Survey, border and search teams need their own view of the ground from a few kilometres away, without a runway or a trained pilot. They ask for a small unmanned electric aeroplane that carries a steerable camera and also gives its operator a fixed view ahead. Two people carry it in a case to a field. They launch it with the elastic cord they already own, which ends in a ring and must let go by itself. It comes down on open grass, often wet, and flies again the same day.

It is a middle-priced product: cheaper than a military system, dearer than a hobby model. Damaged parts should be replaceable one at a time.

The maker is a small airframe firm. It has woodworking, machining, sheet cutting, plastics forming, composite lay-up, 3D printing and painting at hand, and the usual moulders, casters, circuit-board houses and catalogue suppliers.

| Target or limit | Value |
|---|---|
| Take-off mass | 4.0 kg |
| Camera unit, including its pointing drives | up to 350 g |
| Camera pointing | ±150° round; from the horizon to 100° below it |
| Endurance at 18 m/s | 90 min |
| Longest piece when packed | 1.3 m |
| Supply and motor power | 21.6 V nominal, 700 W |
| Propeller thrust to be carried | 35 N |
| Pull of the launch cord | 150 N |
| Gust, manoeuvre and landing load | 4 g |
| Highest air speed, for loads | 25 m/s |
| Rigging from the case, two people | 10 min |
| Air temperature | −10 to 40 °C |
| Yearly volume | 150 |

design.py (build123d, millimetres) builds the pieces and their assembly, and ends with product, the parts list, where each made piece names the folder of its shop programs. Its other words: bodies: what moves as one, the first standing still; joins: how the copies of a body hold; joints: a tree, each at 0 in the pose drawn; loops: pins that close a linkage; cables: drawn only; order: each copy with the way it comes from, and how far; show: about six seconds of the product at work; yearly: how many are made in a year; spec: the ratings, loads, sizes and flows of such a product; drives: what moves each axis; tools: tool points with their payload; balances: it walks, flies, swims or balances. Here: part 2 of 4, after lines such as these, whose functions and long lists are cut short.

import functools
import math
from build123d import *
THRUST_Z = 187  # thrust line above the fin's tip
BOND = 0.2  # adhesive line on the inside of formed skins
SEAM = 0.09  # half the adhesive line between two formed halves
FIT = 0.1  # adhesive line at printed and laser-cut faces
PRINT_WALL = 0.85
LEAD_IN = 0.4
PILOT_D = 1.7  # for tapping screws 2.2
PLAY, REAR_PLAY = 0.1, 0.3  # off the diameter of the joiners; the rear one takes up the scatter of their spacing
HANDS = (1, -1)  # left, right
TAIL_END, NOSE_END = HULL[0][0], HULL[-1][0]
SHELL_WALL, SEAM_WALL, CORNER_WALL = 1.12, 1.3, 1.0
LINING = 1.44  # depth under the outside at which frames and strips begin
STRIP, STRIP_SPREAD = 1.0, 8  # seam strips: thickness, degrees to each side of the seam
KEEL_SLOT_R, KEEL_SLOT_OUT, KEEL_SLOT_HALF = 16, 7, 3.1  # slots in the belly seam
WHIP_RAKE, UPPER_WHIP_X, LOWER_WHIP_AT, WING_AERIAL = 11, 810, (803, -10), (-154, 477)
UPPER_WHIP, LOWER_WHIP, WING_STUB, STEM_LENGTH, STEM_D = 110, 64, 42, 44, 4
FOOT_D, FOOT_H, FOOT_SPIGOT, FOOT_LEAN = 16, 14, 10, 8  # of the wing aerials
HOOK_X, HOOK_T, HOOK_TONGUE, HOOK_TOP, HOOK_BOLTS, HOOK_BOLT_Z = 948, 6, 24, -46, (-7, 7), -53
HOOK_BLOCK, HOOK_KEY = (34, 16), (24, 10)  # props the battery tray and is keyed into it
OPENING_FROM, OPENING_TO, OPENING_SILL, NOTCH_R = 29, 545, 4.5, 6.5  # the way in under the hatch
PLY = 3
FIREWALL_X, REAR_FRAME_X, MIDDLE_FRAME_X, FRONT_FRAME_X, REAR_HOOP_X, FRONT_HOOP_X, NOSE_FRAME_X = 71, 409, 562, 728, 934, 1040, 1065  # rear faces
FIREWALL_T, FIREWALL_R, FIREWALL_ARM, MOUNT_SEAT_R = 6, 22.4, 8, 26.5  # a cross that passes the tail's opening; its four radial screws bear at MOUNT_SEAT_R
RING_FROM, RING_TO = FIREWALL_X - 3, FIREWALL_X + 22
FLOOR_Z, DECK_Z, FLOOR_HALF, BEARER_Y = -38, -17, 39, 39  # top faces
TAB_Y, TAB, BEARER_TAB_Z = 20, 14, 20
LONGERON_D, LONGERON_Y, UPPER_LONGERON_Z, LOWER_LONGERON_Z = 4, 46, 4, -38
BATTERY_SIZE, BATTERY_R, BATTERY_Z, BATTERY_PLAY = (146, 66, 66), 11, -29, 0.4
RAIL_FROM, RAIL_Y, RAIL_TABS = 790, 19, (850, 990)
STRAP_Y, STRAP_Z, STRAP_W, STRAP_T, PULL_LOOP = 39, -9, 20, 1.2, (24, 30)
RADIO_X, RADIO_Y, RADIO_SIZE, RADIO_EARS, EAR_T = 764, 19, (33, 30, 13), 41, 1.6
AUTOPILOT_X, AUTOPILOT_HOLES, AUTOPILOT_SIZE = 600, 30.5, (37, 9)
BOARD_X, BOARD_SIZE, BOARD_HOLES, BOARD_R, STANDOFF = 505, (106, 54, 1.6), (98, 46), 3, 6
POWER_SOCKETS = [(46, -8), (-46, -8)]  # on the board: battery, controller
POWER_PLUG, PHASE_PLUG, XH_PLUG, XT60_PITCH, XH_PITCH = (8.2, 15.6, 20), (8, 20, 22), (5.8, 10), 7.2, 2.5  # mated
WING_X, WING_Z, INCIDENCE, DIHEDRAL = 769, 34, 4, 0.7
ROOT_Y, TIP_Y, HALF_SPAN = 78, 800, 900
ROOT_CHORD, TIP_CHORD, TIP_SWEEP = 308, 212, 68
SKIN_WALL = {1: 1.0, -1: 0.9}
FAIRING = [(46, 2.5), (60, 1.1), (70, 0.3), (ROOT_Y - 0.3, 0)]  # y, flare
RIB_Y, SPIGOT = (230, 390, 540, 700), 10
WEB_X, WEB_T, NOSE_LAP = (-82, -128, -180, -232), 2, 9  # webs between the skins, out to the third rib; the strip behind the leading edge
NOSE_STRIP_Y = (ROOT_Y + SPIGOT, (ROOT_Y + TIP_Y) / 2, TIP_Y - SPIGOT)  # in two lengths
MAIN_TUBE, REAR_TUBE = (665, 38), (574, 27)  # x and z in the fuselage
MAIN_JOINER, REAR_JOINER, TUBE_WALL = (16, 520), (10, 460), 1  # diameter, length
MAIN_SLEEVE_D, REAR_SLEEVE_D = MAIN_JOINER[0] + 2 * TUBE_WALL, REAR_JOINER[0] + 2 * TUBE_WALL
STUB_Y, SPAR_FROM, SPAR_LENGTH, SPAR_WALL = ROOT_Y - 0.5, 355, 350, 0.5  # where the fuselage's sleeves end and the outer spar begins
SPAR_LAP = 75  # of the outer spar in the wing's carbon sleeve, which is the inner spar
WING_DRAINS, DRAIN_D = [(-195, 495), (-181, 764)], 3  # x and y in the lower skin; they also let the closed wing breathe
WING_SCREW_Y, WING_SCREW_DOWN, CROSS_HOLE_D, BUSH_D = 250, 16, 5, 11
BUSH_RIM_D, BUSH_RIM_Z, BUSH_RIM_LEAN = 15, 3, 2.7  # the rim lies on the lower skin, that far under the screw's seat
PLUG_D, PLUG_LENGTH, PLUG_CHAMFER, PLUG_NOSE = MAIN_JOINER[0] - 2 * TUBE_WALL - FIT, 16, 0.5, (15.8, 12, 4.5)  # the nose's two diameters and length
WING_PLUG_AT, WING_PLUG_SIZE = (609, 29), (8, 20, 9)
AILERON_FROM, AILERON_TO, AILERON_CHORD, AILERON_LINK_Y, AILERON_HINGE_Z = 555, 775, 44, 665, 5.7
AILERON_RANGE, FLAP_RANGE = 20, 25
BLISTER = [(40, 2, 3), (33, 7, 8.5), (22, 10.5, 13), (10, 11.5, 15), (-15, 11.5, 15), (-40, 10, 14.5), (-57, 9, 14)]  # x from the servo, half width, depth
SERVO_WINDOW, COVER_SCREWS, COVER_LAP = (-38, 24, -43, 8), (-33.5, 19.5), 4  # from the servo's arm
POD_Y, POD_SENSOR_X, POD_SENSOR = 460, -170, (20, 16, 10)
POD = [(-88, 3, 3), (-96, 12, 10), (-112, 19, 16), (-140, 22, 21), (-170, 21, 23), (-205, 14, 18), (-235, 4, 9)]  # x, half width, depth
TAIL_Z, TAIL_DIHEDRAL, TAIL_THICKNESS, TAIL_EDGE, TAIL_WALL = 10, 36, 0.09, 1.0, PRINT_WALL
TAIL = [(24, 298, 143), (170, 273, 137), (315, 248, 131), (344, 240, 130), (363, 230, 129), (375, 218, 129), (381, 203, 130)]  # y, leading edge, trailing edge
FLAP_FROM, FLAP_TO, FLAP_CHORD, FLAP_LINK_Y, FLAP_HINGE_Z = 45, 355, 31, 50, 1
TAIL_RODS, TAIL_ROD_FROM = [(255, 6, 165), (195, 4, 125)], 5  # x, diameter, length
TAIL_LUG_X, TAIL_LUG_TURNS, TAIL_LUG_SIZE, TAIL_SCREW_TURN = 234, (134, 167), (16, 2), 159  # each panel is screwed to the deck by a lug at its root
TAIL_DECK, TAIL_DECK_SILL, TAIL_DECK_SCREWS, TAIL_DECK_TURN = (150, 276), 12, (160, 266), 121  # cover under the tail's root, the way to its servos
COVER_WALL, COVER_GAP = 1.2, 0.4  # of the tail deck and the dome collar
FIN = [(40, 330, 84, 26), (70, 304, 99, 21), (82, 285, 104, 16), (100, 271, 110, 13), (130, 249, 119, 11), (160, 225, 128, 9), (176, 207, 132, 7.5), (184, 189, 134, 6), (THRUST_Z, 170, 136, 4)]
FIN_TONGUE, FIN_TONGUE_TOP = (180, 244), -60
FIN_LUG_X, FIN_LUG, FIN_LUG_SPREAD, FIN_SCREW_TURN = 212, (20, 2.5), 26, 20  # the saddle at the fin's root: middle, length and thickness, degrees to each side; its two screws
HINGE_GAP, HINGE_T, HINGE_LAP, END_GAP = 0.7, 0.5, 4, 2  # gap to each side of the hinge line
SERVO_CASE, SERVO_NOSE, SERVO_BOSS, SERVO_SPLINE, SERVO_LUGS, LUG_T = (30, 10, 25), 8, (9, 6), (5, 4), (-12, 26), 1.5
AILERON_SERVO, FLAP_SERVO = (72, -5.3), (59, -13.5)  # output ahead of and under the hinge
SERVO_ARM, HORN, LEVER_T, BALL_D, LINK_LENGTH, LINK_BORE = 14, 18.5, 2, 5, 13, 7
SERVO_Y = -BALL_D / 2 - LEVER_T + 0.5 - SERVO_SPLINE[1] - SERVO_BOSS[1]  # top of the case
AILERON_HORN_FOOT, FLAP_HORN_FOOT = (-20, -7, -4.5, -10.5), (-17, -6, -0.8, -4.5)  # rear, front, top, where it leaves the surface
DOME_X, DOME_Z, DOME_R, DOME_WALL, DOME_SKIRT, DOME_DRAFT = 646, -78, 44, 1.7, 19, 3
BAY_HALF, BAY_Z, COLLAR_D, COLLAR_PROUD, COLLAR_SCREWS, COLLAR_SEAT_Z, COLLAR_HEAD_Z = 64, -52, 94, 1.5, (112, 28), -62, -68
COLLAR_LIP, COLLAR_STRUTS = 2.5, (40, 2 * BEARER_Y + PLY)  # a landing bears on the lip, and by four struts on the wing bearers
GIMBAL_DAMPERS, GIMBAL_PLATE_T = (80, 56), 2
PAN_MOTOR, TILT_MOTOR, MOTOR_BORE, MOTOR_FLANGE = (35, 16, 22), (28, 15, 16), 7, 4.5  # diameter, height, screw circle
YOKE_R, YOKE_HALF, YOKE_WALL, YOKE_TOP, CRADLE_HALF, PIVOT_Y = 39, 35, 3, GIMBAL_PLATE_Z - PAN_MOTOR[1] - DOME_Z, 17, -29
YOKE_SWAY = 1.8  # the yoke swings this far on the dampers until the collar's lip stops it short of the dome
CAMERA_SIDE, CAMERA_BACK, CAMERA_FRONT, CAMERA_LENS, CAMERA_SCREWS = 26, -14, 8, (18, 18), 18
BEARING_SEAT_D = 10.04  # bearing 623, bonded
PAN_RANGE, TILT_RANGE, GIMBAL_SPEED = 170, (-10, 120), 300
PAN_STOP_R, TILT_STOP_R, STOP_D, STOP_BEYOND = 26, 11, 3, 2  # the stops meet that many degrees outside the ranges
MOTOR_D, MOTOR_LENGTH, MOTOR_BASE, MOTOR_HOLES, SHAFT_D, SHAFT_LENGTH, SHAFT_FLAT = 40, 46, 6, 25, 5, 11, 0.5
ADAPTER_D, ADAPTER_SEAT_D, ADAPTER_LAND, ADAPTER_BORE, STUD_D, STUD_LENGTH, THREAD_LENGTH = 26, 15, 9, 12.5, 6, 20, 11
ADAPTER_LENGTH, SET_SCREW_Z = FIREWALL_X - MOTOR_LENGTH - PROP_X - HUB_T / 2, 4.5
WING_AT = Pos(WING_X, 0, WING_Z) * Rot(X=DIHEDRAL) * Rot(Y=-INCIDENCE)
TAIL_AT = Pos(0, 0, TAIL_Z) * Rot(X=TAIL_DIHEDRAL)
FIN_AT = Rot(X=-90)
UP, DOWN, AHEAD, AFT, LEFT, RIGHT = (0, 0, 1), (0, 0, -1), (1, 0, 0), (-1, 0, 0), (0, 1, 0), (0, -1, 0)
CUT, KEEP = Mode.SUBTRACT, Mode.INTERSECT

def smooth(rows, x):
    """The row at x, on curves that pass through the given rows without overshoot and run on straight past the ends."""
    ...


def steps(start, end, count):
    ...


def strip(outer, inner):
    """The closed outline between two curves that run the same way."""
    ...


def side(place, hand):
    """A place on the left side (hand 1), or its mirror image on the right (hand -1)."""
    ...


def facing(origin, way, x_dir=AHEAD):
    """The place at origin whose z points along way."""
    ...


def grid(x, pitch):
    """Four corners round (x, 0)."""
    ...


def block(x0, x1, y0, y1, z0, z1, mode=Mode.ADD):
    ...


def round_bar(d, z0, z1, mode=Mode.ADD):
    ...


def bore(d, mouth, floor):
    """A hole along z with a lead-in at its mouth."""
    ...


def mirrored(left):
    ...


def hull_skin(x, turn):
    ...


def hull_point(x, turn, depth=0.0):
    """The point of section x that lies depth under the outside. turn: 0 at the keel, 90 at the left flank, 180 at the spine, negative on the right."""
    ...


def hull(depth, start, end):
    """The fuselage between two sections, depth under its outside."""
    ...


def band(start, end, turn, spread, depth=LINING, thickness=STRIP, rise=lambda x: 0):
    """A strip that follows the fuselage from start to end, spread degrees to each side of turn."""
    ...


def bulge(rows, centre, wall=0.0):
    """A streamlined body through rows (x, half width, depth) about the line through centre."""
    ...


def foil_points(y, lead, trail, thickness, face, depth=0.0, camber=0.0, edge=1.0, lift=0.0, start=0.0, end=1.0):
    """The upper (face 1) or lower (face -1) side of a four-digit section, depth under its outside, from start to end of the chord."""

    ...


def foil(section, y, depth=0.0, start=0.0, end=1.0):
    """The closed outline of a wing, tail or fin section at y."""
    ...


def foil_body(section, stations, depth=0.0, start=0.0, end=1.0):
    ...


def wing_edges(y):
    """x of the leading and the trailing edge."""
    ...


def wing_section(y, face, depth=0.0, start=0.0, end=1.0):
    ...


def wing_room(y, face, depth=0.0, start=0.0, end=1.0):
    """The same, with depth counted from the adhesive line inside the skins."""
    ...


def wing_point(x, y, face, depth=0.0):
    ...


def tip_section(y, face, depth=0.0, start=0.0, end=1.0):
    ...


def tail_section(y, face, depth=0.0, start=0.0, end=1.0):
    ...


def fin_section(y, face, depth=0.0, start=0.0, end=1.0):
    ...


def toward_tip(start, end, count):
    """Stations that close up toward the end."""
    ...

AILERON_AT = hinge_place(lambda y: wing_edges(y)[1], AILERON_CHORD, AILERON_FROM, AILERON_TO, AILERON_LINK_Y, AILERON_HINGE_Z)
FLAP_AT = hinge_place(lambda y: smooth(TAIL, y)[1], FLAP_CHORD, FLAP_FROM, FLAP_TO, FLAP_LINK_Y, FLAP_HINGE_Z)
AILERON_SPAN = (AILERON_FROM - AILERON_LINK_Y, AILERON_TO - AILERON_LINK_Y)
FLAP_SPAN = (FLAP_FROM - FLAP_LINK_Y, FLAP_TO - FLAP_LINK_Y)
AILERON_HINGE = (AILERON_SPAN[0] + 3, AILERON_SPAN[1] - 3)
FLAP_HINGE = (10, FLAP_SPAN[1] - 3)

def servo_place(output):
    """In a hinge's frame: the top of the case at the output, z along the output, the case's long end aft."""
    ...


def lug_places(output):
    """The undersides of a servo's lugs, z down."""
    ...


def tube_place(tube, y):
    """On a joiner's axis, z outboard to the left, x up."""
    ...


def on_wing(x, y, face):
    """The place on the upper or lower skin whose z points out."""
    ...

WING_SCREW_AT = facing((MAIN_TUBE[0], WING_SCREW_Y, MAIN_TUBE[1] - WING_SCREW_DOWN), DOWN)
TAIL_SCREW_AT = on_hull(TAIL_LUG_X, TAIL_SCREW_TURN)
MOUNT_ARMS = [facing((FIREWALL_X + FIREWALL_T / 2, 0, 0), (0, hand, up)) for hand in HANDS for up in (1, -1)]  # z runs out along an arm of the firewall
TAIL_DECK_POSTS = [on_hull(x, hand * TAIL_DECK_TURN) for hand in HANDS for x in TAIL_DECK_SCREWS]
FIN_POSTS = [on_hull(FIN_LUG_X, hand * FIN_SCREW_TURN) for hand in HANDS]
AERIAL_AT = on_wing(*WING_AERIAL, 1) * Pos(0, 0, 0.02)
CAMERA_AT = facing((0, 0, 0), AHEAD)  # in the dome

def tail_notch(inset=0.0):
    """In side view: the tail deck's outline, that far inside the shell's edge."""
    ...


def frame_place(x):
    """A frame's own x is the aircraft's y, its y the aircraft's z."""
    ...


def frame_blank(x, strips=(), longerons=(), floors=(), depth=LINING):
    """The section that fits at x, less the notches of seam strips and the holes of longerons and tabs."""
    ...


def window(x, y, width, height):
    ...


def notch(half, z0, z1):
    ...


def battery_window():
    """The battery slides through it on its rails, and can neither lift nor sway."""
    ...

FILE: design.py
def make_rear_hoop():
    """An arch over tray and battery at the opening's front edge; the battery's strap is anchored in its two slots."""
    with BuildPart() as hoop:
        with BuildSketch():
            add(frame_blank(REAR_HOOP_X, [(180, STRIP_SPREAD)], (UPPER_LONGERON_Z,), depth=SHELL_WALL + BOND))
            battery_window()
            notch(FLOOR_HALF + FIT, FLOOR_Z - PLY - FIT, FLOOR_Z + FIT)
            notch(FLOOR_HALF - 8, -80, FLOOR_Z)
            notch(9.5, hull_skin(REAR_HOOP_X, 180).Z - 9, 90)  # the hatch's tongue
            window(0, 53, 50, 16)
            for hand in HANDS:
                window(hand * 48, 25, 16, 26)
                window(hand * 52, -14, 10, 22)
                with Locations((hand * STRAP_Y, STRAP_Z)):
                    SlotOverall(STRAP_W + 3, PLY, 90, mode=CUT)
        extrude(amount=PLY)
    return hoop.part


def make_front_hoop():
    """Holds the battery's nose, and the tray's."""
    with BuildPart() as hoop:
        with BuildSketch():
            add(frame_blank(FRONT_HOOP_X, [(0, STRIP_SPREAD), (180, STRIP_SPREAD)], (UPPER_LONGERON_Z,)))
            battery_window()
            notch(TAB + FIT, FLOOR_Z - PLY - FIT, FLOOR_Z)
            window(0, 47.5, 36, 9)
            for hand in HANDS:
                for z in (-8, 16):
                    window(hand * 41.5, z, 7, 12)
        extrude(amount=PLY)
    return hoop.part


def make_nose_frame():
    """The battery's front stop, wedged in the nose on the ends of the rails; the ram air passes at its sides."""
    with BuildPart() as frame:
        with BuildSketch():
            add(frame_blank(NOSE_FRAME_X))
            Rectangle(56, 120, mode=KEEP)
            notch(RAIL_Y + PLY / 2 + FIT, -60, BATTERY_Z + FIT)
            window(0, BATTERY_Z, 26, 16)
            window(0, 11, 36, 44)
        extrude(amount=PLY)
    return frame.part


def make_firewall():
    """A cross that is screwed to the motor on the bench and goes in with it from behind; each arm ends in a thread M3."""
    with BuildPart() as firewall:
        with BuildSketch() as cross:
            with PolarLocations(0, 2, 45, 180):
                Rectangle(3 * FIREWALL_R, FIREWALL_ARM)
            fillet(cross.vertices().sort_by_distance((0, 0, 0))[:4], 8)
            Circle(FIREWALL_R, mode=KEEP)
            Circle(4.5, mode=CUT)
            with PolarLocations(MOTOR_HOLES / 2, 4, 45):  # motor flange, four M3 on a 25 circle
                Circle(1.7, mode=CUT)
        extrude(amount=FIREWALL_T)
        with Locations(*firewall_threads()):
            round_bar(3, MOTOR_HOLES / 2 - FIREWALL_R, 1, CUT)
    return firewall.part


def firewall_threads():
    """The ends of the firewall's arms in its own frame, z pointing out."""
    return [frame_place(FIREWALL_X).inverse() * arm * Pos(0, 0, FIREWALL_R) for arm in MOUNT_ARMS]


def make_firewall_ring():
    """Lines the tail cone. Four forks key the firewall's arms, and their shoulders take its thrust."""
    half, fork = FIREWALL_T / 2, FIREWALL_ARM / 2 + FIT
    with BuildPart(mode=Mode.PRIVATE) as forks:
        with Locations(*MOUNT_ARMS):
            block(-half - 2, half + 2.5, -fork - 1.5, fork + 1.5, FIREWALL_R - 2.5, 45)
            block(-half - 3, half, -fork, fork, 0, FIREWALL_R + 0.05, CUT)
        with Locations(facing((FIREWALL_X, 0, 0), AFT)):
            round_bar(MOTOR_D + 2, -0.5, 5, CUT)
        add(hull(LINING + STRIP / 2, RING_FROM - 2, RING_TO), mode=KEEP)
    with BuildPart() as ring:
        add(hull(LINING, RING_FROM, RING_TO))
        add(hull(LINING + STRIP, RING_FROM - 1, RING_TO + 1), mode=CUT)
        add(forks.part)
        with Locations(*MOUNT_ARMS):
            round_bar(3.4, FIREWALL_R - 1, 45, CUT)
            round_bar(6.5, MOUNT_SEAT_R, 45, CUT)
    return ring.part


def floor_tabs(*frames):
    with Locations(*[(x + PLY / 2, hand * TAB_Y) for x in frames for hand in HANDS]):
        Rectangle(PLY, TAB)


def screw_holes(places, d=3.4):
    with Locations(*places):
        Circle(d / 2, mode=CUT)


def radio_posts():
    return grid(RADIO_X, (RADIO_EARS, 2 * RADIO_Y))


def make_battery_tray():
    rear = FRONT_FRAME_X + PLY
    edge = [(rear, FLOOR_HALF), (HOOK_X + 30, FLOOR_HALF), (FRONT_HOOP_X, 26)]
    with BuildPart() as tray:
        with BuildSketch():
            Polygon(*[(x, -y) for x, y in edge], *edge[::-1], align=None)
            floor_tabs(FRONT_FRAME_X)
            with Locations((FRONT_HOOP_X + PLY / 2, 0)):
                Rectangle(PLY, 2 * TAB)
            screw_holes(radio_posts())
            with Locations((HOOK_X, 0)):
                Rectangle(HOOK_KEY[0] + 2 * FIT, HOOK_KEY[1] + 2 * FIT, mode=CUT)
            with Locations(*[(x, hand * RAIL_Y) for x in RAIL_TABS for hand in HANDS]):
                Rectangle(TAB + 2 * FIT, PLY + 2 * FIT, mode=CUT)
            for x, length, width in ((RADIO_X - 2, 34, 20), (812, 54, 26), (886, 76, 26), (1002, 56, 24)):
                window(x, 0, length, width)
            for x, length in ((812, 50), (892, 60), (HOOK_X + 6, 26)):  # through the last a key reaches the hook's bolts
                for hand in HANDS:
                    window(x, hand * 29, length, 10)
        extrude(amount=PLY)
    return tray.part


def make_battery_rail():
    """Two of them carry the battery into the nose; the leads of lamp and forward camera lie between them."""
    end = NOSE_FRAME_X + PLY
    with BuildPart() as rail:
        with BuildSketch():
            Polygon((RAIL_FROM, FLOOR_Z), (FRONT_HOOP_X + PLY + 2, FLOOR_Z), (NOSE_FRAME_X - 2, BATTERY_Z - PLY), (end, BATTERY_Z - PLY), (end, BATTERY_Z), (RAIL_FROM + 8, BATTERY_Z),
                    (RAIL_FROM, FLOOR_Z + 4), align=None)
            with Locations(*[(x, FLOOR_Z - PLY / 2) for x in RAIL_TABS]):
                Rectangle(TAB, PLY)
        extrude(amount=PLY)
    return rail.part


def make_gimbal_deck():
    rear = MIDDLE_FRAME_X + PLY
    with BuildPart() as deck:
        with BuildSketch():
            with Locations(((rear + FRONT_FRAME_X) / 2, 0)):
                Rectangle(FRONT_FRAME_X - rear, 2 * BEARER_Y)
            floor_tabs(MIDDLE_FRAME_X, FRONT_FRAME_X)
            screw_holes(grid(DOME_X, GIMBAL_DAMPERS) + grid(AUTOPILOT_X, (AUTOPILOT_HOLES, AUTOPILOT_HOLES)))
            window(DOME_X, 0, 46, 60)
            window(AUTOPILOT_X - 3, 0, 44, 20)
        extrude(amount=PLY)
    return deck.part


def make_equipment_shelf():
    rear = REAR_FRAME_X + PLY
    with BuildPart() as shelf:
        with BuildSketch():
            with Locations(((rear + MIDDLE_FRAME_X) / 2, 0)):
                Rectangle(MIDDLE_FRAME_X - rear, 60)
            floor_tabs(REAR_FRAME_X, MIDDLE_FRAME_X)
            screw_holes(grid(BOARD_X, BOARD_HOLES))
            window(BOARD_X, 0, 86, 44)
            window(rear + 21, 0, 30, 44)
        extrude(amount=PLY)
    return shelf.part


def make_wing_bearer():
    """Sets the spacing of both sleeves, and leads their load into the bay frames."""
    rear, foot = MIDDLE_FRAME_X + PLY, DECK_Z - PLY
    with BuildPart() as bearer:
        with BuildSketch():
            Polygon((rear, foot), (FRONT_FRAME_X, foot), (FRONT_FRAME_X, 34), (MAIN_TUBE[0] + 14, 54), (MAIN_TUBE[0] - 20, 54), (rear, 42), align=None)
            with Locations(*[(x + PLY / 2, BEARER_TAB_Z) for x in (MIDDLE_FRAME_X, FRONT_FRAME_X)]):
                Rectangle(PLY, TAB)
            for at, d in ((MAIN_TUBE, MAIN_SLEEVE_D), (REAR_TUBE, REAR_SLEEVE_D)):
                with Locations(at):
                    Circle(d / 2 + FIT, mode=CUT)
            window(WING_PLUG_AT[0] + 6, 14, 58, 50)
            window(700, 8, 40, 42)
            window(MAIN_TUBE[0] - 1, 3, 18, 30)
        extrude(amount=PLY)
    return bearer.part


def make_power_board():
    with BuildPart() as board:
        with BuildSketch():
            RectangleRounded(*BOARD_SIZE[:2], BOARD_R)
            with GridLocations(*BOARD_HOLES, 2, 2):
                Circle(1.6, mode=CUT)
            with Locations(*POWER_SOCKETS), GridLocations(0, XT60_PITCH, 1, 2):
                Circle(2.25, mode=CUT)
        extrude(amount=BOARD_SIZE[2])
    return board.part


# ---------------------------------------------------------------- Control surfaces


def surface_room(span, deflection):
    """What a control surface may fill, in its hinge's frame: bevelled under the hinge strip."""
    with BuildPart() as room:
        with BuildSketch(Plane.XZ.offset(-span[0])):
            Polygon((-HINGE_GAP, 15), (-80, 15), (-80, -26), (-HINGE_GAP - 24.8 * math.tan(math.radians(deflection)), -26), (-HINGE_GAP, -1.2), align=None)
        extrude(amount=span[0] - span[1])
    return room.part


def hinge_slit(span):
    block(-HINGE_GAP - HINGE_LAP, HINGE_GAP + HINGE_LAP, span[0] - FIT, span[1] + FIT, -HINGE_T / 2 - 0.05, HINGE_T / 2 + 0.05, CUT)


def horn_slot(foot):
    block(foot[0] - FIT, foot[1] + FIT, BALL_D / 2 - FIT, BALL_D / 2 + LEVER_T + FIT, -20, foot[2], CUT)


def hinge_strip(span):
    """Aramid tape: it bends along the hinge line and closes the gap."""
    with BuildPart() as tape:
        with BuildSketch():
            Rectangle(2 * (HINGE_GAP + HINGE_LAP), span[1] - span[0])
        extrude(amount=HINGE_T)
    return tape.part


def make_aileron_hinge():
    return hinge_strip(AILERON_HINGE)


def make_flap_hinge():
    return hinge_strip(FLAP_HINGE)


def horn(foot):
    """The eye lies right under the hinge line, so that the throw is the same both ways."""
    rear, front, top, skin = foot
    with BuildPart() as lever:
        with BuildSketch():
            Polygon((front, top), (rear, top), (rear, skin), (-2, -HORN - 2.8), (2.8, -HORN + 2), (front, skin), align=None)
            with Locations((0, -HORN)):
                Circle(3.6)
                Circle(1.1, mode=CUT)
        extrude(amount=LEVER_T)
    return lever.part


def make_aileron_horn():
    return horn(AILERON_HORN_FOOT)


def make_flap_horn():
    return horn(FLAP_HORN_FOOT)


def chord_share(edges, hinge, y, ahead):
    """How far along the chord at y the line lies that runs that far ahead of the hinge."""
    lead, trail = edges(y)
    return (lead - (hinge * Pos(ahead, y - hinge.position.Y, 0)).position.X) / (lead - trail)


# ---------------------------------------------------------------- Wings


def skin_cuts(face):
    """In plan: the aileron's bay, and in the lower skin the servo's window."""
    with BuildSketch() as cuts:
        with Locations(Location(tuple(AILERON_AT.position)[:2], AILERON_AT.orientation.Z)):
            with Locations((HINGE_GAP - 30, sum(AILERON_SPAN) / 2)):
                RectangleRounded(60, AILERON_TO - AILERON_FROM + 2 * END_GAP, 2.2)
            if face < 0:
                rear, front, inner, outer = SERVO_WINDOW
                with Locations((AILERON_SERVO[0] + (rear + front) / 2, (inner + outer) / 2)):
                    RectangleRounded(front - rear, outer - inner, 3)
    return cuts.sketch


def skin_holes(face, hand):
    """Drilled holes, as on the left wing: the place on the outside and the diameter."""
    if face > 0:
        return [(AERIAL_AT, FOOT_SPIGOT + 0.2)]
    drains = [(on_wing(x, y, -1), DRAIN_D) for x, y in WING_DRAINS]
    return [(WING_AT.inverse() * WING_SCREW_AT * Pos(0, 0, 2.5), BUSH_D + 0.2), *drains] + [(on_wing(POD_SENSOR_X + 30, POD_Y, -1), 6)] * (hand < 0)


def skin(face, hand):
    def outline(y, depth):
        *points, edge = wing_section(y, face, depth)
        return [Vector(p.X, y, face * max(face * p.Z, SEAM)) for p in points] + [Vector(wing_edges(y)[1], y, edge.Z)]

    with BuildPart() as half:
        add(Solid.make_loft([strip(outline(y, 0), outline(y, SKIN_WALL[face])) for y in (ROOT_Y, TIP_Y)]))
        extrude(skin_cuts(face), amount=30, both=True, mode=CUT)
        for place, d in skin_holes(face, hand):
            with Locations(place):
                round_bar(d, -5, 5, CUT)
    return half.part


def make_left_upper_skin():
    return skin(1, 1)


def make_right_upper_skin():
    return mirrored(skin(1, -1))


def make_left_lower_skin():
    return skin(-1, 1)


def make_right_lower_skin():
    return mirrored(skin(-1, -1))


def rib_place(y):
    """A rib's own x is the wing's x, its y the wing's z; its underside is the outboard face."""
    return Plane.XZ.offset(-y - PLY / 2).location


def web_middle(x, y):
    """z at which a web and a rib are halved into each other."""
    return sum(wing_point(x, y, face).Z for face in (1, -1)) / 2


def wing_web(x):
    """Ties the skins together and keeps them from buckling; its own x is the wing's y, its y the wing's z."""
    edge = lambda face: [(y, wing_point(x, y, face, SKIN_WALL[face] + BOND).Z) for y in steps(ROOT_Y + SPIGOT + FIT, RIB_Y[2] - PLY / 2 - FIT, 8)]
    with BuildPart() as web:
        with BuildSketch():
            Polygon(*edge(-1), *edge(1)[::-1], align=None)
            with Locations(*[(y, web_middle(x, y)) for y in RIB_Y[:2]]):
                Rectangle(PLY + 2 * FIT, 30, align=(Align.CENTER, Align.MAX), mode=CUT)
        extrude(amount=WEB_T)
    return web.part


def make_first_web():
    return wing_web(WEB_X[0])


def make_second_web():
    return wing_web(WEB_X[1])


def make_third_web():
    return wing_web(WEB_X[2])


def make_fourth_web():
    return wing_web(WEB_X[3])


@functools.cache
def nose_strip(start, end):
    """Lies in the leading edge and laps both skins, which it aligns."""

    def nose(y, depth):
        lead, trail = wing_edges(y)
        upper, lower = (wing_room(y, face, depth, 0, NOSE_LAP / (lead - trail))[::2] for face in (1, -1))
        return upper[::-1] + lower[1:]

    with BuildPart() as lap:
        add(Solid.make_loft([strip(nose(y, 0), nose(y, PRINT_WALL)) for y in (start + FIT, end - FIT)]))
    return lap.part


def make_left_inner_nose_strip():
    return nose_strip(*NOSE_STRIP_Y[:2])


def make_left_outer_nose_strip():
    return nose_strip(*NOSE_STRIP_Y[1:])


def make_right_inner_nose_strip():
    return mirrored(make_left_inner_nose_strip())


def make_right_outer_nose_strip():
    return mirrored(make_left_outer_nose_strip())


def wing_rib(y):
    """The spar slides in it as the skins grow and shrink with the weather."""
    outer = y + PLY / 2
    lead, trail = wing_edges(outer)
    end = chord_share(wing_edges, AILERON_AT, y, HINGE_GAP + HINGE_LAP + 1.4) if y > AILERON_FROM else 0.93
    tubes = [(MAIN_TUBE, MAIN_SLEEVE_D if y < RIB_Y[2] else MAIN_JOINER[0])] + [(REAR_TUBE, REAR_SLEEVE_D)] * (y == RIB_Y[0])
    crossed = y < RIB_Y[2]
    bays = [(lead - 17, WEB_X[0] + 7), (WEB_X[1] - 6, WEB_X[2] + 6)] if crossed else [(lead - 17, -88), (-121, -200)]
    with BuildPart() as rib:
        with BuildSketch():
            add(Face(Plane.XZ.offset(-outer).to_local_coords(foil(wing_room, outer, end=end))))
            for tube, d in tubes:
                centre = (WING_AT.inverse() * tube_place(tube, y)).position
                with Locations((centre.X, centre.Z)):
                    Circle(d / 2 + FIT, mode=CUT)
            with Locations((lead - NOSE_LAP - 1.2, 0)):
                Rectangle(20, 40, align=(Align.MIN, Align.CENTER), mode=CUT)
            if crossed:
                with Locations(*[(x, web_middle(x, y) - FIT) for x in WEB_X]):
                    Rectangle(WEB_T + 2 * FIT, 30, align=(Align.CENTER, Align.MIN), mode=CUT)
            for front, rear in bays:  # lightening, and the way of the leads
                heights = [sorted(wing_point(x, outer, face).Z for x in (front, rear))[face < 0] for face in (1, -1)]
                if front - rear > 20:
                    with Locations(((front + rear) / 2, sum(heights) / 2)):
                        SlotOverall(front - rear, heights[0] - heights[1] - 8, mode=CUT)
        extrude(amount=PLY)
    return rib.part


def make_first_rib():
    return wing_rib(RIB_Y[0])


def make_second_rib():
    return wing_rib(RIB_Y[1])


def make_third_rib():
    return wing_rib(RIB_Y[2])


def make_fourth_rib():
    return wing_rib(RIB_Y[3])


def root_sockets(start, end, room):
    """Bosses and bores for the two sleeves and the wing's plug, from start to end outboard, inside room."""
    to_wing = WING_AT.inverse()
    high, wide, _ = WING_PLUG_SIZE
    with BuildPart() as bosses:
        for tube, d in ((MAIN_TUBE, MAIN_SLEEVE_D), (REAR_TUBE, REAR_SLEEVE_D)):
            with Locations(to_wing * tube_place(tube, 0)):
                round_bar(d + 2.6, start - 1, end + 1)
                block(-25, 25, -0.6, 0.6, start - 1, end + 1)
        with Locations(to_wing * tube_place(WING_PLUG_AT, 0)):
            block(-high / 2 - 1.2, high / 2 + 1.2, -wide / 2 - 1.2, wide / 2 + 1.2, start - 1, end + 1)
        add(room, mode=KEEP)
    with BuildPart() as bores:
        for tube, d in ((MAIN_TUBE, MAIN_SLEEVE_D), (REAR_TUBE, REAR_SLEEVE_D)):
            with Locations(to_wing * tube_place(tube, 0)):
                round_bar(d + 2 * FIT, start - 2, end + 2)
        with Locations(to_wing * tube_place(WING_PLUG_AT, 0)):
            block(-high / 2 - FIT, high / 2 + FIT, -wide / 2 - FIT, wide / 2 + FIT, start - 2, end + 2)
    return bosses.part, bores.part


@functools.cache
def make_left_root_rib():
    bosses, bores = root_sockets(ROOT_Y, ROOT_Y + SPIGOT, foil_body(wing_room, (ROOT_Y + 0.5, ROOT_Y + SPIGOT), 0.4, 0.05, 0.9))
    with BuildPart() as rib:
        add(foil_body(wing_room, (ROOT_Y, ROOT_Y + SPIGOT), end=0.94))
        add(foil_body(wing_room, (ROOT_Y + 1.2, ROOT_Y + SPIGOT + 1), PRINT_WALL, 0.02, 0.92), mode=CUT)
        for start, end in ((0.06, 0.27), (0.75, 0.85)):
            add(foil_body(wing_room, (ROOT_Y - 1, ROOT_Y + 2), 3.5, start, end), mode=CUT)
        add(bosses)
        add(bores, mode=CUT)
    return rib.part


def make_right_root_rib():
    return mirrored(make_left_root_rib())


@functools.cache
def make_left_fairing():
    """The wing's stub on the fuselage."""
    flared = lambda y, face, depth, start, end: wing_section(y, face, depth - smooth(FAIRING, y)[0], start, end)
    inner, outer = FAIRING[0][0], FAIRING[-1][0]
    bosses, bores = root_sockets(inner, outer, foil_body(flared, steps(inner + 1, outer - 0.5, 4), 0.5, 0.05, 0.9))
    with BuildPart() as fairing:
        add(foil_body(flared, steps(inner, outer, 4)))
        add(foil_body(flared, steps(inner - 1, outer - 1, 4), 1.1, 0.01, 0.96), mode=CUT)
        add(bosses)
        add(bores, mode=CUT)
        add(WING_AT.inverse() * hull(-FIT, WING_X - ROOT_CHORD - 20, WING_X + 20), mode=CUT)
    return fairing.part


def make_right_fairing():
    return mirrored(make_left_fairing())


@functools.cache
def make_left_tip():
    """Raked, with the underside rising to the edge; its spigot is bonded between the skins."""
    with BuildPart() as tip:
        add(foil_body(tip_section, steps(TIP_Y + 0.15, HALF_SPAN, 20)))
        add(foil_body(wing_room, (TIP_Y - SPIGOT, TIP_Y + 1), 0.03, end=0.92))
        add(foil_body(tip_section, steps(TIP_Y + 2, HALF_SPAN - 20, 16), PRINT_WALL + 0.15, 0.05, 0.9), mode=CUT)
        for start, end in ((0.06, 0.42), (0.44, 0.86)):
            add(foil_body(wing_room, (TIP_Y - SPIGOT - 1, TIP_Y + 3), PRINT_WALL, start, end), mode=CUT)
    return tip.part


def make_right_tip():
    return mirrored(make_left_tip())


@functools.cache
def make_left_shroud():
    """Closes the skins ahead of the aileron and holds the hinge strip."""
    inner, outer, front = AILERON_SPAN[0] - END_GAP, AILERON_SPAN[1] + END_GAP, HINGE_GAP + HINGE_LAP + 1.2
    with BuildPart() as shroud:
        with Locations(AILERON_AT):
            block(HINGE_GAP, front, inner - 4, outer + 4, -20, 20)
            block(HINGE_GAP + 1, front + 1, inner, outer, -6.6, -1.3, CUT)
            hinge_slit(AILERON_HINGE)
        add(foil_body(wing_room, (AILERON_FROM - 12, AILERON_TO + 12), -0.02, 0.5, 0.96), mode=KEEP)
    return shroud.part


def make_right_shroud():
    return mirrored(make_left_shroud())


@functools.cache
def make_left_aileron():
    hollow = lambda ys: Solid.make_loft([foil(wing_section, y, PRINT_WALL, chord_share(wing_edges, AILERON_AT, y, -HINGE_GAP - HINGE_LAP - 1), 0.985) for y in ys])
    with BuildPart() as aileron:
        add(foil_body(wing_section, (AILERON_FROM - 5, AILERON_TO + 5), 0, 0.6))
        add(AILERON_AT * surface_room(AILERON_SPAN, AILERON_RANGE), mode=KEEP)
        add([hollow((AILERON_FROM - 4, AILERON_LINK_Y)), hollow((AILERON_LINK_Y + 7, AILERON_TO + 4))], mode=CUT)
        with Locations(AILERON_AT):
            hinge_slit(AILERON_HINGE)
            horn_slot(AILERON_HORN_FOOT)
    return aileron.part


def make_right_aileron():
    return mirrored(make_left_aileron())


def cover_places():
    """Where the blister's screws bear, in the wing's frame, z down."""
    spots = [(AILERON_AT * Pos(AILERON_SERVO[0] + x, SERVO_Y - SERVO_CASE[2] / 2, 0)).position for x in COVER_SCREWS]
    return [facing((p.X, p.Y, wing_point(p.X, p.Y, -1).Z - 1.4), DOWN) for p in spots]


@functools.cache
def make_left_servo_frame():
    """Stands between the skins round the servo's window."""
    rear, front, inner, outer = SERVO_WINDOW
    roof, middle = SERVO_CASE[1] / 2 + FIT, SERVO_Y - SERVO_CASE[2] / 2
    with BuildPart() as frame:
        with Locations(AILERON_AT * Pos(AILERON_SERVO[0], 0, AILERON_SERVO[1])):
            block(rear - 1.6, front + 1.6, inner - 1.6, outer + 1.6, -20, 25)
            block(rear - 0.3, front + 0.3, inner - 0.3, outer + 0.3, -21, 26, CUT)
            block(rear - 1, front + 1, middle - 5, middle + 5, roof, roof + 2)
            block(-14, 6, inner - 3, inner + 1, -3, 7, CUT)
        add(foil_body(wing_room, (AILERON_LINK_Y - 60, AILERON_LINK_Y + 30), 0, 0.1, 0.85), mode=KEEP)
        for place in lug_places(AILERON_SERVO):
            with Locations(AILERON_AT * place):
                round_bar(5.5, -LUG_T, -roof - 2)
                round_bar(PILOT_D, 0, -roof - 3, CUT)
        for place in cover_places():
            with Locations(place):
                round_bar(5.5, -1.8, place.position.Z - AILERON_HINGE_Z - AILERON_SERVO[1] - roof - 1)
                round_bar(PILOT_D, 0, -8, CUT)
    return frame.part


def make_right_servo_frame():
    return mirrored(make_left_servo_frame())


@functools.cache
def make_left_blister():
    """The servo's cover, with the fairing over arm and pushrod."""
    rear, front, inner, outer = SERVO_WINDOW
    span, centre = (AILERON_LINK_Y - 60, AILERON_LINK_Y + 30), (AILERON_SERVO[0], -1.5, AILERON_SERVO[1] - 6)
    with BuildPart() as blister:
        with BuildSketch(Plane(AILERON_AT).offset(-30)):
            with Locations((AILERON_SERVO[0] + (rear + front) / 2, (inner + outer) / 2 + 1)):
                RectangleRounded(front - rear + 2 * COVER_LAP, outer - inner + 2 * COVER_LAP + 2, 6)
        extrude(amount=25)
        add(foil_body(wing_section, span, -FIT - PRINT_WALL, 0.1, 0.85), mode=KEEP)
        add(AILERON_AT * bulge(BLISTER, centre))
        add(AILERON_AT * bulge(BLISTER, centre, PRINT_WALL + 0.2), mode=CUT)
        add(foil_body(wing_section, span, -FIT, 0.05, 0.9), mode=CUT)
        with Locations(*cover_places()):
            round_bar(5.5, -1.8, 0)
            round_bar(2.5, -3, 1, CUT)
    return blister.part


def make_right_blister():
    return mirrored(make_left_blister())


def pod_sensor_place():
    return facing((POD_SENSOR_X, POD_Y, -4 - smooth(POD[::-1], POD_SENSOR_X)[1] - 0.5), UP)


def make_wing_pod():
    """Under the right wing only, with a blade at its tail."""
    centre, (long, wide, high) = (0, POD_Y, -4), POD_SENSOR
    blade = lambda y, face, depth, start, end: foil_points(y, POD[-1][0] + 20 - y / 3, POD[-1][0] + 2 - y / 8, 0.2, face, depth, 0, 1, 0, start, end)
    with BuildPart() as pod:
        add(bulge(POD, centre))
        add(Pos(0, POD_Y, -4) * FIN_AT * foil_body(blade, (4, 32)))
        add(bulge(POD[:-1], centre, PRINT_WALL + 0.3), mode=CUT)
        with Locations(pod_sensor_place()):
            block(-long / 2 - 1.2, long / 2 + 1.2, -wide / 2 - 1.2, wide / 2 + 1.2, 0.3, high - 3)
            block(-long / 2 - FIT, long / 2 + FIT, -wide / 2 - FIT, wide / 2 + FIT, -2, high, CUT)
        add(foil_body(wing_section, (POD_Y - 30, POD_Y + 30), -FIT, 0.05, 0.9) + Solid.make_box(200, 60, 40, Plane((-260, POD_Y - 30, 5))), mode=CUT)
    return mirrored(pod.part)


def make_screw_bush():
    """Lies between the lower skin and the wing's sleeve, round the wing screw; its rim laps the skin."""
    with BuildPart() as bush:
        round_bar(BUSH_D, -WING_SCREW_DOWN + 4, BUSH_RIM_Z + PRINT_WALL / 2)
        with Locations(Pos(0, 0, BUSH_RIM_Z) * Rot(Y=BUSH_RIM_LEAN)):
            round_bar(BUSH_RIM_D, 0, PRINT_WALL)
        round_bar(8, 0, 5, CUT)
        round_bar(CROSS_HOLE_D, -WING_SCREW_DOWN, 0, CUT)
        with Locations(facing((0, 0, -WING_SCREW_DOWN), LEFT)):
            round_bar(MAIN_SLEEVE_D + FIT, -10, 10, CUT)
    return bush.part


def make_aerial_foot():
    """Carries the stem of a wing aerial; its post goes through the wing and is bonded to both skins."""
    floor = AERIAL_AT.inverse() * on_wing(*WING_AERIAL, -1) * Pos(0, 0, -SKIN_WALL[-1] - BOND)
    with BuildPart() as foot:
        with Locations(Rot(Y=FOOT_LEAN) * Pos(0, 0, FOOT_H)):
            Cone(FOOT_D / 2, STEM_D / 2 + 1.2, FOOT_H + 2, align=(Align.CENTER, Align.CENTER, Align.MAX))
        split(bisect_by=Plane.XY)
        round_bar(FOOT_SPIGOT, -40, 0)
        split(bisect_by=Plane(floor), keep=Keep.BOTTOM)
        block(-2.5, 1.5, -FOOT_SPIGOT, FOOT_SPIGOT, -18, -4.5, CUT)  # way of the lead
        with Locations(Rot(Y=FOOT_LEAN)):
            bore(STEM_D + 2 * FIT, FOOT_H, -5)
    return foot.part


def tube(d, length, wall=TUBE_WALL, cross_holes=(), mouths=()):
    """Along z from 0; cross holes for the wing screws go through the wall at -x. The ends listed as mouths have a lead-in."""
    with BuildPart() as pipe:
        with BuildSketch():
            Circle(d / 2)
            if wall:
                Circle(d / 2 - wall, mode=CUT)
        extrude(amount=length)
        for z in mouths:
            bore(d - 2 * wall, z, length / 2)
        for z in cross_holes:
            with Locations(facing((0, 0, z), AFT)):
                round_bar(CROSS_HOLE_D, 0, d, CUT)
    return pipe.part


def make_main_sleeve():
    return tube(MAIN_SLEEVE_D, 2 * STUB_Y, mouths=(0, 2 * STUB_Y))


def make_rear_sleeve():
    return tube(REAR_SLEEVE_D, 2 * STUB_Y, mouths=(0, 2 * STUB_Y))


def make_main_wing_sleeve():
    return tube(MAIN_SLEEVE_D, SPAR_FROM + SPAR_LAP - ROOT_Y, cross_holes=[WING_SCREW_Y - ROOT_Y], mouths=[0])


def make_rear_wing_sleeve():
    return tube(REAR_SLEEVE_D, RIB_Y[0] + PLY - ROOT_Y, mouths=[0])


def plug_profile():
    """(radius, z) from the joiner plug's inner end to its nose."""
    wide, narrow, nose = PLUG_NOSE
    return [(PLUG_D / 2 - PLUG_CHAMFER, 0), (PLUG_D / 2, PLUG_CHAMFER), (PLUG_D / 2, PLUG_LENGTH), (wide / 2, PLUG_LENGTH), (wide / 2, PLUG_LENGTH + 1), (narrow / 2, PLUG_LENGTH + nose)]


def plug_thread():
    return facing((0, 0, PLUG_LENGTH - MAIN_JOINER[1] / 2 + WING_SCREW_Y), AFT)


def make_joiner_plug():
    """Bonded into the main joiner's end up to its shoulder, clocked by the wing screw in its cross thread M4; its nose leads the joiner into the sleeves."""
    with BuildPart() as plug:
        with BuildSketch(Plane.XZ):
            Polygon((0, 0), *plug_profile(), (0, plug_profile()[-1][1]), align=None)
        revolve(axis=Axis.Z)
        with Locations(plug_thread()):
            round_bar(4, -10, 10, CUT)
    return plug.part


# ---------------------------------------------------------------- Tail


def tail_edges(y):
    return smooth(TAIL, y)


@functools.cache
def tail_body():
    return foil_body(tail_section, toward_tip(TAIL[0][0], TAIL[-1][0], 16))

@functools.cache
def make_left_tail_panel():
    bay = lambda start, end: Solid.make_loft([foil(tail_section, y, TAIL_WALL, start, end(y)) for y in steps(TAIL[0][0] - 1, FLAP_TO + 12, 10)])
    with BuildPart() as panel:
        add(tail_body())
        add([bay(0.03, lambda y: 0.4), bay(0.408, lambda y: chord_share(tail_edges, FLAP_AT, y, HINGE_GAP + HINGE_LAP + 1))], mode=CUT)
        with BuildPart(mode=Mode.PRIVATE) as sleeves:
            for x, d, length in TAIL_RODS:
                with Locations(facing((x, 0, 0), LEFT)):
                    round_bar(d + 2, TAIL[0][0] + 2, TAIL_ROD_FROM + length + 1)
                    block(-0.45, 0.45, -10, 10, TAIL[0][0] + 2, TAIL_ROD_FROM + length + 1)
            add(foil_body(tail_section, steps(TAIL[0][0] + 1, 200, 4), 0.4, 0.02, 0.8), mode=KEEP)
        add(sleeves.part)
        for x, d, length in TAIL_RODS:
            with Locations(facing((x, 0, 0), LEFT)):
                round_bar(d + 2 * FIT, 0, TAIL_ROD_FROM + length, CUT)
                round_bar(d - 1, 0, TAIL_ROD_FROM + length + 2, CUT)
        with Locations(FLAP_AT):
            block(-60, HINGE_GAP, FLAP_SPAN[0] - 1.2, FLAP_SPAN[1] + 1.2, -12, 12, CUT)
            hinge_slit(FLAP_HINGE)
        (long, thick), (start, end) = TAIL_LUG_SIZE, TAIL_LUG_TURNS
        add(TAIL_AT.inverse() * band(TAIL_LUG_X - long / 2, TAIL_LUG_X + long / 2, (start + end) / 2, (end - start) / 2, -FIT - thick, thick + 1))
        add(TAIL_AT.inverse() * hull(-FIT, 120, 320), mode=CUT)
        with Locations(TAIL_AT.inverse() * TAIL_SCREW_AT):
            round_bar(3.4, -1, 4, CUT)
    return panel.part


def make_right_tail_panel():
    return mirrored(make_left_tail_panel())


@functools.cache
def make_left_flap():
    with BuildPart() as flap:
        add(tail_body())
        add(FLAP_AT * surface_room(FLAP_SPAN, FLAP_RANGE), mode=KEEP)
        add(Solid.make_loft([foil(tail_section, y, PRINT_WALL, chord_share(tail_edges, FLAP_AT, y, -HINGE_GAP - HINGE_LAP - 1), 0.94) for y in steps(FLAP_LINK_Y + 8, FLAP_TO + 3, 6)]), mode=CUT)
        with Locations(FLAP_AT):
            hinge_slit(FLAP_HINGE)
            horn_slot(FLAP_HORN_FOOT)
            with Locations((-10, 12, 0)):  # lets the powder out
                round_bar(4, -8, -FLAP_HINGE_Z, CUT)
    return flap.part


def make_right_flap():
    return mirrored(make_left_flap())


def make_tail_seat():
    """Frames the tail deck's opening, takes its four screws and runs on aft as a seam strip."""
    rear, front = TAIL_DECK
    with BuildPart(mode=Mode.PRIVATE) as bosses:
        with Locations(*TAIL_DECK_POSTS):
            round_bar(8, -5.5, 0)
        add(hull(COVER_WALL + 0.03, rear, front), mode=KEEP)
    with BuildPart() as seat:
        add(band(RING_TO + FIT, front + 6, 180, 78))
        block(0, front + 7, -60, 60, -30, TAIL_DECK_SILL - 6, CUT)
        for hand in HANDS:
            block(0, rear - 6, hand * 7, hand * 60, -30, 60, CUT)
        with BuildSketch(Plane.XZ):
            add(tail_notch(3.5))
            with Locations(*[(x, hull_point(x, TAIL_DECK_TURN, LINING).Z - 4) for x in TAIL_DECK_SCREWS]):
                Rectangle(14, 20, mode=CUT)
        extrude(amount=60, both=True, mode=CUT)
        add(bosses.part)
        with Locations(*TAIL_DECK_POSTS):
            round_bar(4, -6, 0, CUT)
    return seat.part


def tail_sockets(hand):
    """Where each rod ends, z pointing out along it, and the diameter that its socket is drilled to."""
    return [(side(TAIL_AT * facing((x, TAIL_ROD_FROM, 0), LEFT), hand), d + PLAY) for x, d, _ in TAIL_RODS]


def make_tail_deck():
    """Lifts off with the tail; inside it are the sockets of the four tail rods and the seats of both tail servos."""
    roof = FLAP_HINGE_Z + FLAP_SERVO[1] + SERVO_CASE[1] / 2 + FIT
    rear, front = TAIL_RODS[1][0], TAIL_RODS[0][0]
    with BuildPart(mode=Mode.PRIVATE) as cover:
        extrude(Plane.XZ * tail_notch(COVER_GAP), amount=60, both=True)
        add(band(TAIL_DECK[0] - 3, TAIL_DECK[1] + 3, 180, 72, 0, COVER_WALL), mode=KEEP)
    with BuildPart() as deck:
        for hand in HANDS:
            with Locations(side(TAIL_AT, hand)):
                block(rear - 1, front + 1, -5 * hand, 36 * hand, roof, roof + 1.2)
                for x, d, _ in TAIL_RODS:
                    with Locations(facing((x, 0, 0), (0, hand, 0))):
                        round_bar(d + 3, -1, 60)
                    block(x - 0.6, x + 0.6, -4 * hand, 60 * hand, roof + 0.3, 0)
            with Locations(side(TAIL_SCREW_AT, hand)):
                round_bar(8, -5.5, 1)
        add(hull(COVER_WALL / 2, rear - 20, front + 20), mode=KEEP)
        add(cover.part)
        for hand in HANDS:
            for place, d in tail_sockets(hand):
                with Locations(place):
                    round_bar(d, -1, 70, CUT)
            with Locations(side(TAIL_SCREW_AT, hand)):
                round_bar(4, -6, 1, CUT)
            with Locations(side(TAIL_AT * FLAP_AT * servo_place(FLAP_SERVO), hand)):
                round_bar(SERVO_BOSS[0] + 1, 0.5, 20, CUT)
            for place in lug_places(FLAP_SERVO):
                with Locations(side(TAIL_AT * FLAP_AT * place, hand)):
                    round_bar(5.5, -LUG_T, -SERVO_CASE[1] / 2 - 2.6)
                    round_bar(PILOT_D, 0, -10, CUT)
        with Locations(*TAIL_DECK_POSTS):
            round_bar(3.4, -3, 1, CUT)
    return deck.part


def make_fin():
    to_fin = FIN_AT.inverse()
    with BuildPart(mode=Mode.PRIVATE) as bays:
        for start, end in ((0.04, 0.4), (0.412, 0.92)):
            add(foil_body(fin_section, steps(FIN[0][0] + 1, THRUST_Z - 14, 24), PRINT_WALL + 0.05, start, end))
        add(to_fin * hull(-FIT - 1.1, 70, 345), mode=CUT)
    with BuildPart() as fin:
        add(foil_body(fin_section, toward_tip(FIN[0][0], THRUST_Z, 32)))
        add(bays.part, mode=CUT)
        long, thick = FIN_LUG
        add(to_fin * band(FIN_LUG_X - long / 2, FIN_LUG_X + long / 2, 0, FIN_LUG_SPREAD, -FIT - thick, thick + 1))
        add(to_fin * hull(-FIT, TAIL_END, NOSE_END), mode=CUT)
        with Locations(*[to_fin * at for at in FIN_POSTS]):
            round_bar(3.4, -1, 4, CUT)
        block(*FIN_TONGUE, -FIN_TONGUE_TOP, 75, -KEEL_SLOT_HALF + FIT, KEEL_SLOT_HALF - FIT)
        with Locations(*[facing((x, 0, 0), LEFT) for x in (FIN_TONGUE[0] - 20, FIN_TONGUE[1] + 16)]):  # let the powder out
            round_bar(5, 50, 78, CUT)
    return fin.part


# ---------------------------------------------------------------- Camera


def dome_profile(depth, skirt=DOME_SKIRT):
    """Half the section of the dome's body, depth under its outside."""
    r, lean = DOME_R - depth, math.radians(DOME_DRAFT)
    edge = (r * math.cos(lean), -r * math.sin(lean))
    with BuildSketch() as profile:
        with BuildLine():
            RadiusArc((0, -r), edge, -r)
            Polyline(edge, (edge[0] + (skirt - edge[1]) * math.tan(lean), skirt), (0, skirt), (0, -r))
        make_face()
    return profile.sketch


def make_dome():
    with BuildPart() as dome:
        with BuildSketch(Plane.XZ):
            add(dome_profile(0))
            add(dome_profile(DOME_WALL), mode=CUT)
        revolve(axis=Axis.Z)
    return dome.part


def make_dome_collar():
    """The belly panel of the camera bay, with the ring that the dome is sealed into from below; the gap round it drains the bay.
    The ring's lip is the stop for the gimbal's sway at launch and landing."""
    rim = DOME_Z + DOME_SKIRT
    with BuildPart() as collar:
        with BuildSketch(Plane.XZ):
            with Locations((DOME_X, BAY_Z - 17)):
                RectangleRounded(2 * (BAY_HALF - COVER_GAP), 34 - 2 * COVER_GAP, NOTCH_R)
        extrude(amount=70, both=True)
        add(band(DOME_X - BAY_HALF - 3, DOME_X + BAY_HALF + 3, 0, 56, 0, COVER_WALL), mode=KEEP)
        with BuildPart(mode=Mode.PRIVATE) as ring:
            with Locations((DOME_X, 0)):
                round_bar(COLLAR_D, DOME_Z, rim + COLLAR_LIP)
            add(hull(-COLLAR_PROUD, DOME_X - BAY_HALF, DOME_X + BAY_HALF), mode=KEEP)
        add(ring.part)
        with Locations(*grid(DOME_X, COLLAR_STRUTS)):
            block(-3.5, 3.5, -1.7, 1.7, rim + 1, DECK_Z - PLY - FIT)
        with Locations((DOME_X, 0)):
            round_bar(2 * (dome_profile(0).bounding_box().max.X + FIT), DOME_Z, rim + BOND, CUT)
            round_bar(2 * (YOKE_R + YOKE_SWAY), DOME_Z, rim + COLLAR_LIP, CUT)
        with Locations(*grid(DOME_X, COLLAR_SCREWS)):
            round_bar(9, COLLAR_HEAD_Z - 2.4, COLLAR_SEAT_Z)
            round_bar(3.4, -80, COLLAR_SEAT_Z, CUT)
            round_bar(6.4, -80, COLLAR_HEAD_Z, CUT)
    return collar.part


def make_gimbal_plate():
    with BuildPart() as plate:
        with BuildSketch():
            Circle(PAN_MOTOR[0] / 2 + 1)
            for x, y in grid(0, GIMBAL_DAMPERS):
                SlotArc(Edge.make_line((x / 5, y / 5), (x, y)), 11)
            SlotArc(Edge.make_line((0, 0), (-PAN_STOP_R, 0)), 10)
            screw_holes([*grid(0, GIMBAL_DAMPERS), (-PAN_STOP_R, 0)])
            Circle(MOTOR_BORE / 2 + 1, mode=CUT)
            with PolarLocations(PAN_MOTOR[2] / 2, 4, 45):
                Circle(1.15, mode=CUT)
            SlotArc(Edge.make_line((0, 15), (0, 20)), 4, mode=CUT)  # the pan motor's lead is laid in from the edge
        extrude(amount=GIMBAL_PLATE_T)
    return plate.part


def make_yoke():
    """A cup that hangs on the pan motor, open ahead for the lens; its cheeks carry the tilt motor and bearing."""
    cheek = YOKE_HALF - YOKE_WALL
    with BuildPart() as yoke:
        round_bar(2 * YOKE_R, -5, YOKE_TOP)
        round_bar(2 * YOKE_R - 2, -6, YOKE_TOP - 2, CUT)
        block(0, 50, -CRADLE_HALF - 1, CRADLE_HALF + 1, -6, 18, CUT)
        for hand in HANDS:
            block(-21, 21, hand * cheek, hand * 45, -5, YOKE_TOP - 1)
            with Locations(facing((0, 0, 0), (0, hand, 0))):
                round_bar(34, cheek, YOKE_HALF)
            block(-30, 30, hand * YOKE_HALF, hand * 50, -20, 40, CUT)
        round_bar(2 * YOKE_R, -20, YOKE_TOP, KEEP)
        with PolarLocations(PAN_MOTOR[2] / 2, 4, 45):
            round_bar(2.3, 0, YOKE_TOP, CUT)
        round_bar(MOTOR_BORE + 2, 0, YOKE_TOP, CUT)
        with Locations(facing((0, 0, 0), LEFT)):
            with PolarLocations(TILT_MOTOR[2] / 2, 4, 45):
                round_bar(2.3, 0, YOKE_HALF, CUT)
            round_bar(MOTOR_BORE + 1, 0, YOKE_HALF, CUT)
        block(-5, 5, cheek - 1, YOKE_HALF, 15, YOKE_TOP - 4, CUT)  # way of the leads
        with Locations(facing((0, 0, 0), RIGHT)):  # seat of bearing 623
            round_bar(15, -PIVOT_Y, cheek + 1)
            bore(BEARING_SEAT_D, YOKE_HALF, -PIVOT_Y)
        lug = PAN_STOP_R * math.sin(math.radians(180 - PAN_RANGE - STOP_BEYOND)) - STOP_D / 2
        block(PAN_STOP_R - 3, PAN_STOP_R + 3, -lug, lug, YOKE_TOP - 1, YOKE_TOP + PAN_MOTOR[1] - 4)  # meets the stop screw in the gimbal plate
        beyond = STOP_BEYOND + math.degrees(math.asin(STOP_D / TILT_STOP_R))
        with Locations(*[Rot(Y=tilt) * facing((TILT_STOP_R, 0, 0), RIGHT) for tilt in (TILT_RANGE[0] - beyond, TILT_RANGE[1] + beyond)]):  # meet the cradle's finger
            round_bar(STOP_D, -PIVOT_Y - 4, cheek + 1)
    return yoke.part


def camera_screws():
    return [facing((CAMERA_BACK - 2, 0, z * CAMERA_SCREWS / 2), AFT) for z in (-1, 1)]


def make_cradle():
    half = CAMERA_SIDE / 2 + FIT
    with BuildPart() as cradle:
        block(CAMERA_BACK - 2, CAMERA_FRONT + 4, -CRADLE_HALF, CRADLE_HALF, -half - 1.2, half + 1.2)
        fillet(cradle.edges().filter_by(Axis.Y), 3)
        block(CAMERA_BACK, CAMERA_FRONT + 5, -half, half, -half, half, CUT)
        with Locations(facing((0, 0, 0), LEFT)):
            round_bar(MOTOR_BORE, 0, CRADLE_HALF, CUT)
            with PolarLocations(TILT_MOTOR[2] / 2, 4, 45):
                round_bar(2.3, 0, CRADLE_HALF, CUT)
                round_bar(4.6, -CRADLE_HALF, CRADLE_HALF - 2, CUT)  # the heads, and the driver's way through the far wall
        with Locations(facing((0, 0, 0), RIGHT)):
            round_bar(8, half + 1, -PIVOT_Y - 0.4)
            block(0, TILT_STOP_R + 1, -STOP_D / 2, STOP_D / 2, CRADLE_HALF - 1, -PIVOT_Y - 0.6)  # stop finger
            round_bar(4, -PIVOT_Y - 4, -PIVOT_Y, CUT)
            round_bar(3.4, -PIVOT_Y - 7, -PIVOT_Y, CUT)
        with Locations(*camera_screws()):
            round_bar(2.3, -3, 0, CUT)
        with Locations(CAMERA_AT):  # the camera is plugged in through this window
            round_bar(11, CAMERA_BACK - 3, CAMERA_BACK, CUT)
        block(CAMERA_BACK - 3, 0, 0, CRADLE_HALF, -2.5, 2.5, CUT)  # open way of its lead, from the tilt shaft round to the back
    return cradle.part


# ---------------------------------------------------------------- Propeller adapter


def adapter_profile():
    """(radius, z) from the face on the motor's bell to the end of the stud."""
    end, r = ADAPTER_LENGTH + STUD_LENGTH, STUD_D / 2
    return [(ADAPTER_D / 2 - 0.5, 0), (ADAPTER_D / 2, 0.5), (ADAPTER_D / 2, ADAPTER_LAND), (ADAPTER_SEAT_D / 2, ADAPTER_LENGTH), (r, ADAPTER_LENGTH), (r, end - 0.7), (r - 0.7, end)]


def make_propeller_adapter():
    """Stud M6 for the propeller; two set screws M3 hold it on the motor's shaft."""
    with BuildPart() as adapter:
        with BuildSketch(Plane.XZ):
            Polygon((0, 0), *adapter_profile(), (0, ADAPTER_LENGTH + STUD_LENGTH), align=None)
        revolve(axis=Axis.Z)
        bore(SHAFT_D, 0, ADAPTER_BORE)
        with Locations(facing((0, 0, SET_SCREW_Z), AHEAD)):
            round_bar(3, -ADAPTER_D, ADAPTER_D, CUT)
    return adapter.part


# ---------------------------------------------------------------- Standard parts


def make_screw(d, length, head_d, head_h, key=None, domed=True, point=0):
    """With a hexagon socket of size key, or else a cross recess."""
    with BuildPart() as screw:
        with BuildSketch(Plane.XZ):
            with BuildLine():
                rim, crown = (head_d / 2, head_h * (0.9 if not domed else 0.15 if key else 0.45)), (head_d * (0.28 if domed else 0.45), head_h)
                Polyline(crown, (0, head_h), (0, -length), (d * (0.1 if point else 0.38), -length), (d / 2, -length + (point or 0.12 * d)), (d / 2, 0), (head_d / 2, 0), rim)
                RadiusArc(rim, crown, -head_d / 2)
            make_face()
        revolve(axis=Axis.Z)
        with BuildSketch(Plane.XY.offset(head_h)):
            if key:
                RegularPolygon(key / 2, 6, major_radius=False)
            else:
                with PolarLocations(0, 2, angular_range=180):
                    Rectangle(d, d / 4)
        extrude(amount=-0.55 * head_h, mode=CUT)
    return screw.part


def make_set_screw(length):
    with BuildPart() as screw:
        round_bar(3, -length, 0)
        chamfer(screw.edges().group_by(Axis.Z)[0], 0.35)
        with BuildSketch():
            RegularPolygon(0.75, 6, major_radius=False)
        extrude(amount=-2, mode=CUT)
    return screw.part


def make_nut(d, flats, height, collar=0):
    with BuildPart() as nut:
        with BuildSketch():
            RegularPolygon(flats / 2, 6, major_radius=False)
        extrude(amount=height)
        if collar:
            with Locations((0, 0, height)):
                Cone(0.47 * flats, 0.4 * flats, collar, align=(Align.CENTER, Align.CENTER, Align.MIN))
        round_bar(d, 0, height + collar, CUT)
    return nut.part


def make_ring(inside, outside, z0, z1):
    """A washer, an insert or a bearing's inner ring."""
    with BuildPart() as ring:
        round_bar(outside, z0, z1)
        round_bar(inside, z0, z1, CUT)
    return ring.part


def make_bearing_outer_ring():
    """Of bearing 623, with its sunk shields."""
    with BuildPart() as ring:
        add([make_ring(8.2, 10, 0, 4), make_ring(5.26, 8.2, 0.2, 3.8)])
    return ring.part


def make_pushrod(length):
    with BuildPart() as rod:
        round_bar(2, -length, 0)
        chamfer(rod.edges().filter_by(GeomType.CIRCLE), 0.24)
    return rod.part


def make_joiner(d, length, wall=TUBE_WALL, play=PLAY, screwed=False):
    """Ground to play under the bore d of its sleeves."""
    with BuildPart() as joiner:
        add(tube(d - play, length, wall - play / 2, [length / 2 + hand * WING_SCREW_Y for hand in HANDS] * screwed))
        if not screwed:
            chamfer(joiner.edges().filter_by(GeomType.CIRCLE).sort_by(SortBy.RADIUS)[-2:], 0.6 * (wall - play / 2))
    return joiner.part


def make_tail_rod(d, length):
    with BuildPart() as rod:
        round_bar(d, 0, length)
        chamfer(rod.edges().filter_by(GeomType.CIRCLE), LEAD_IN)
    return rod.part


def make_longeron(front_frame):
    return tube(LONGERON_D, front_frame + PLY - REAR_FRAME_X)
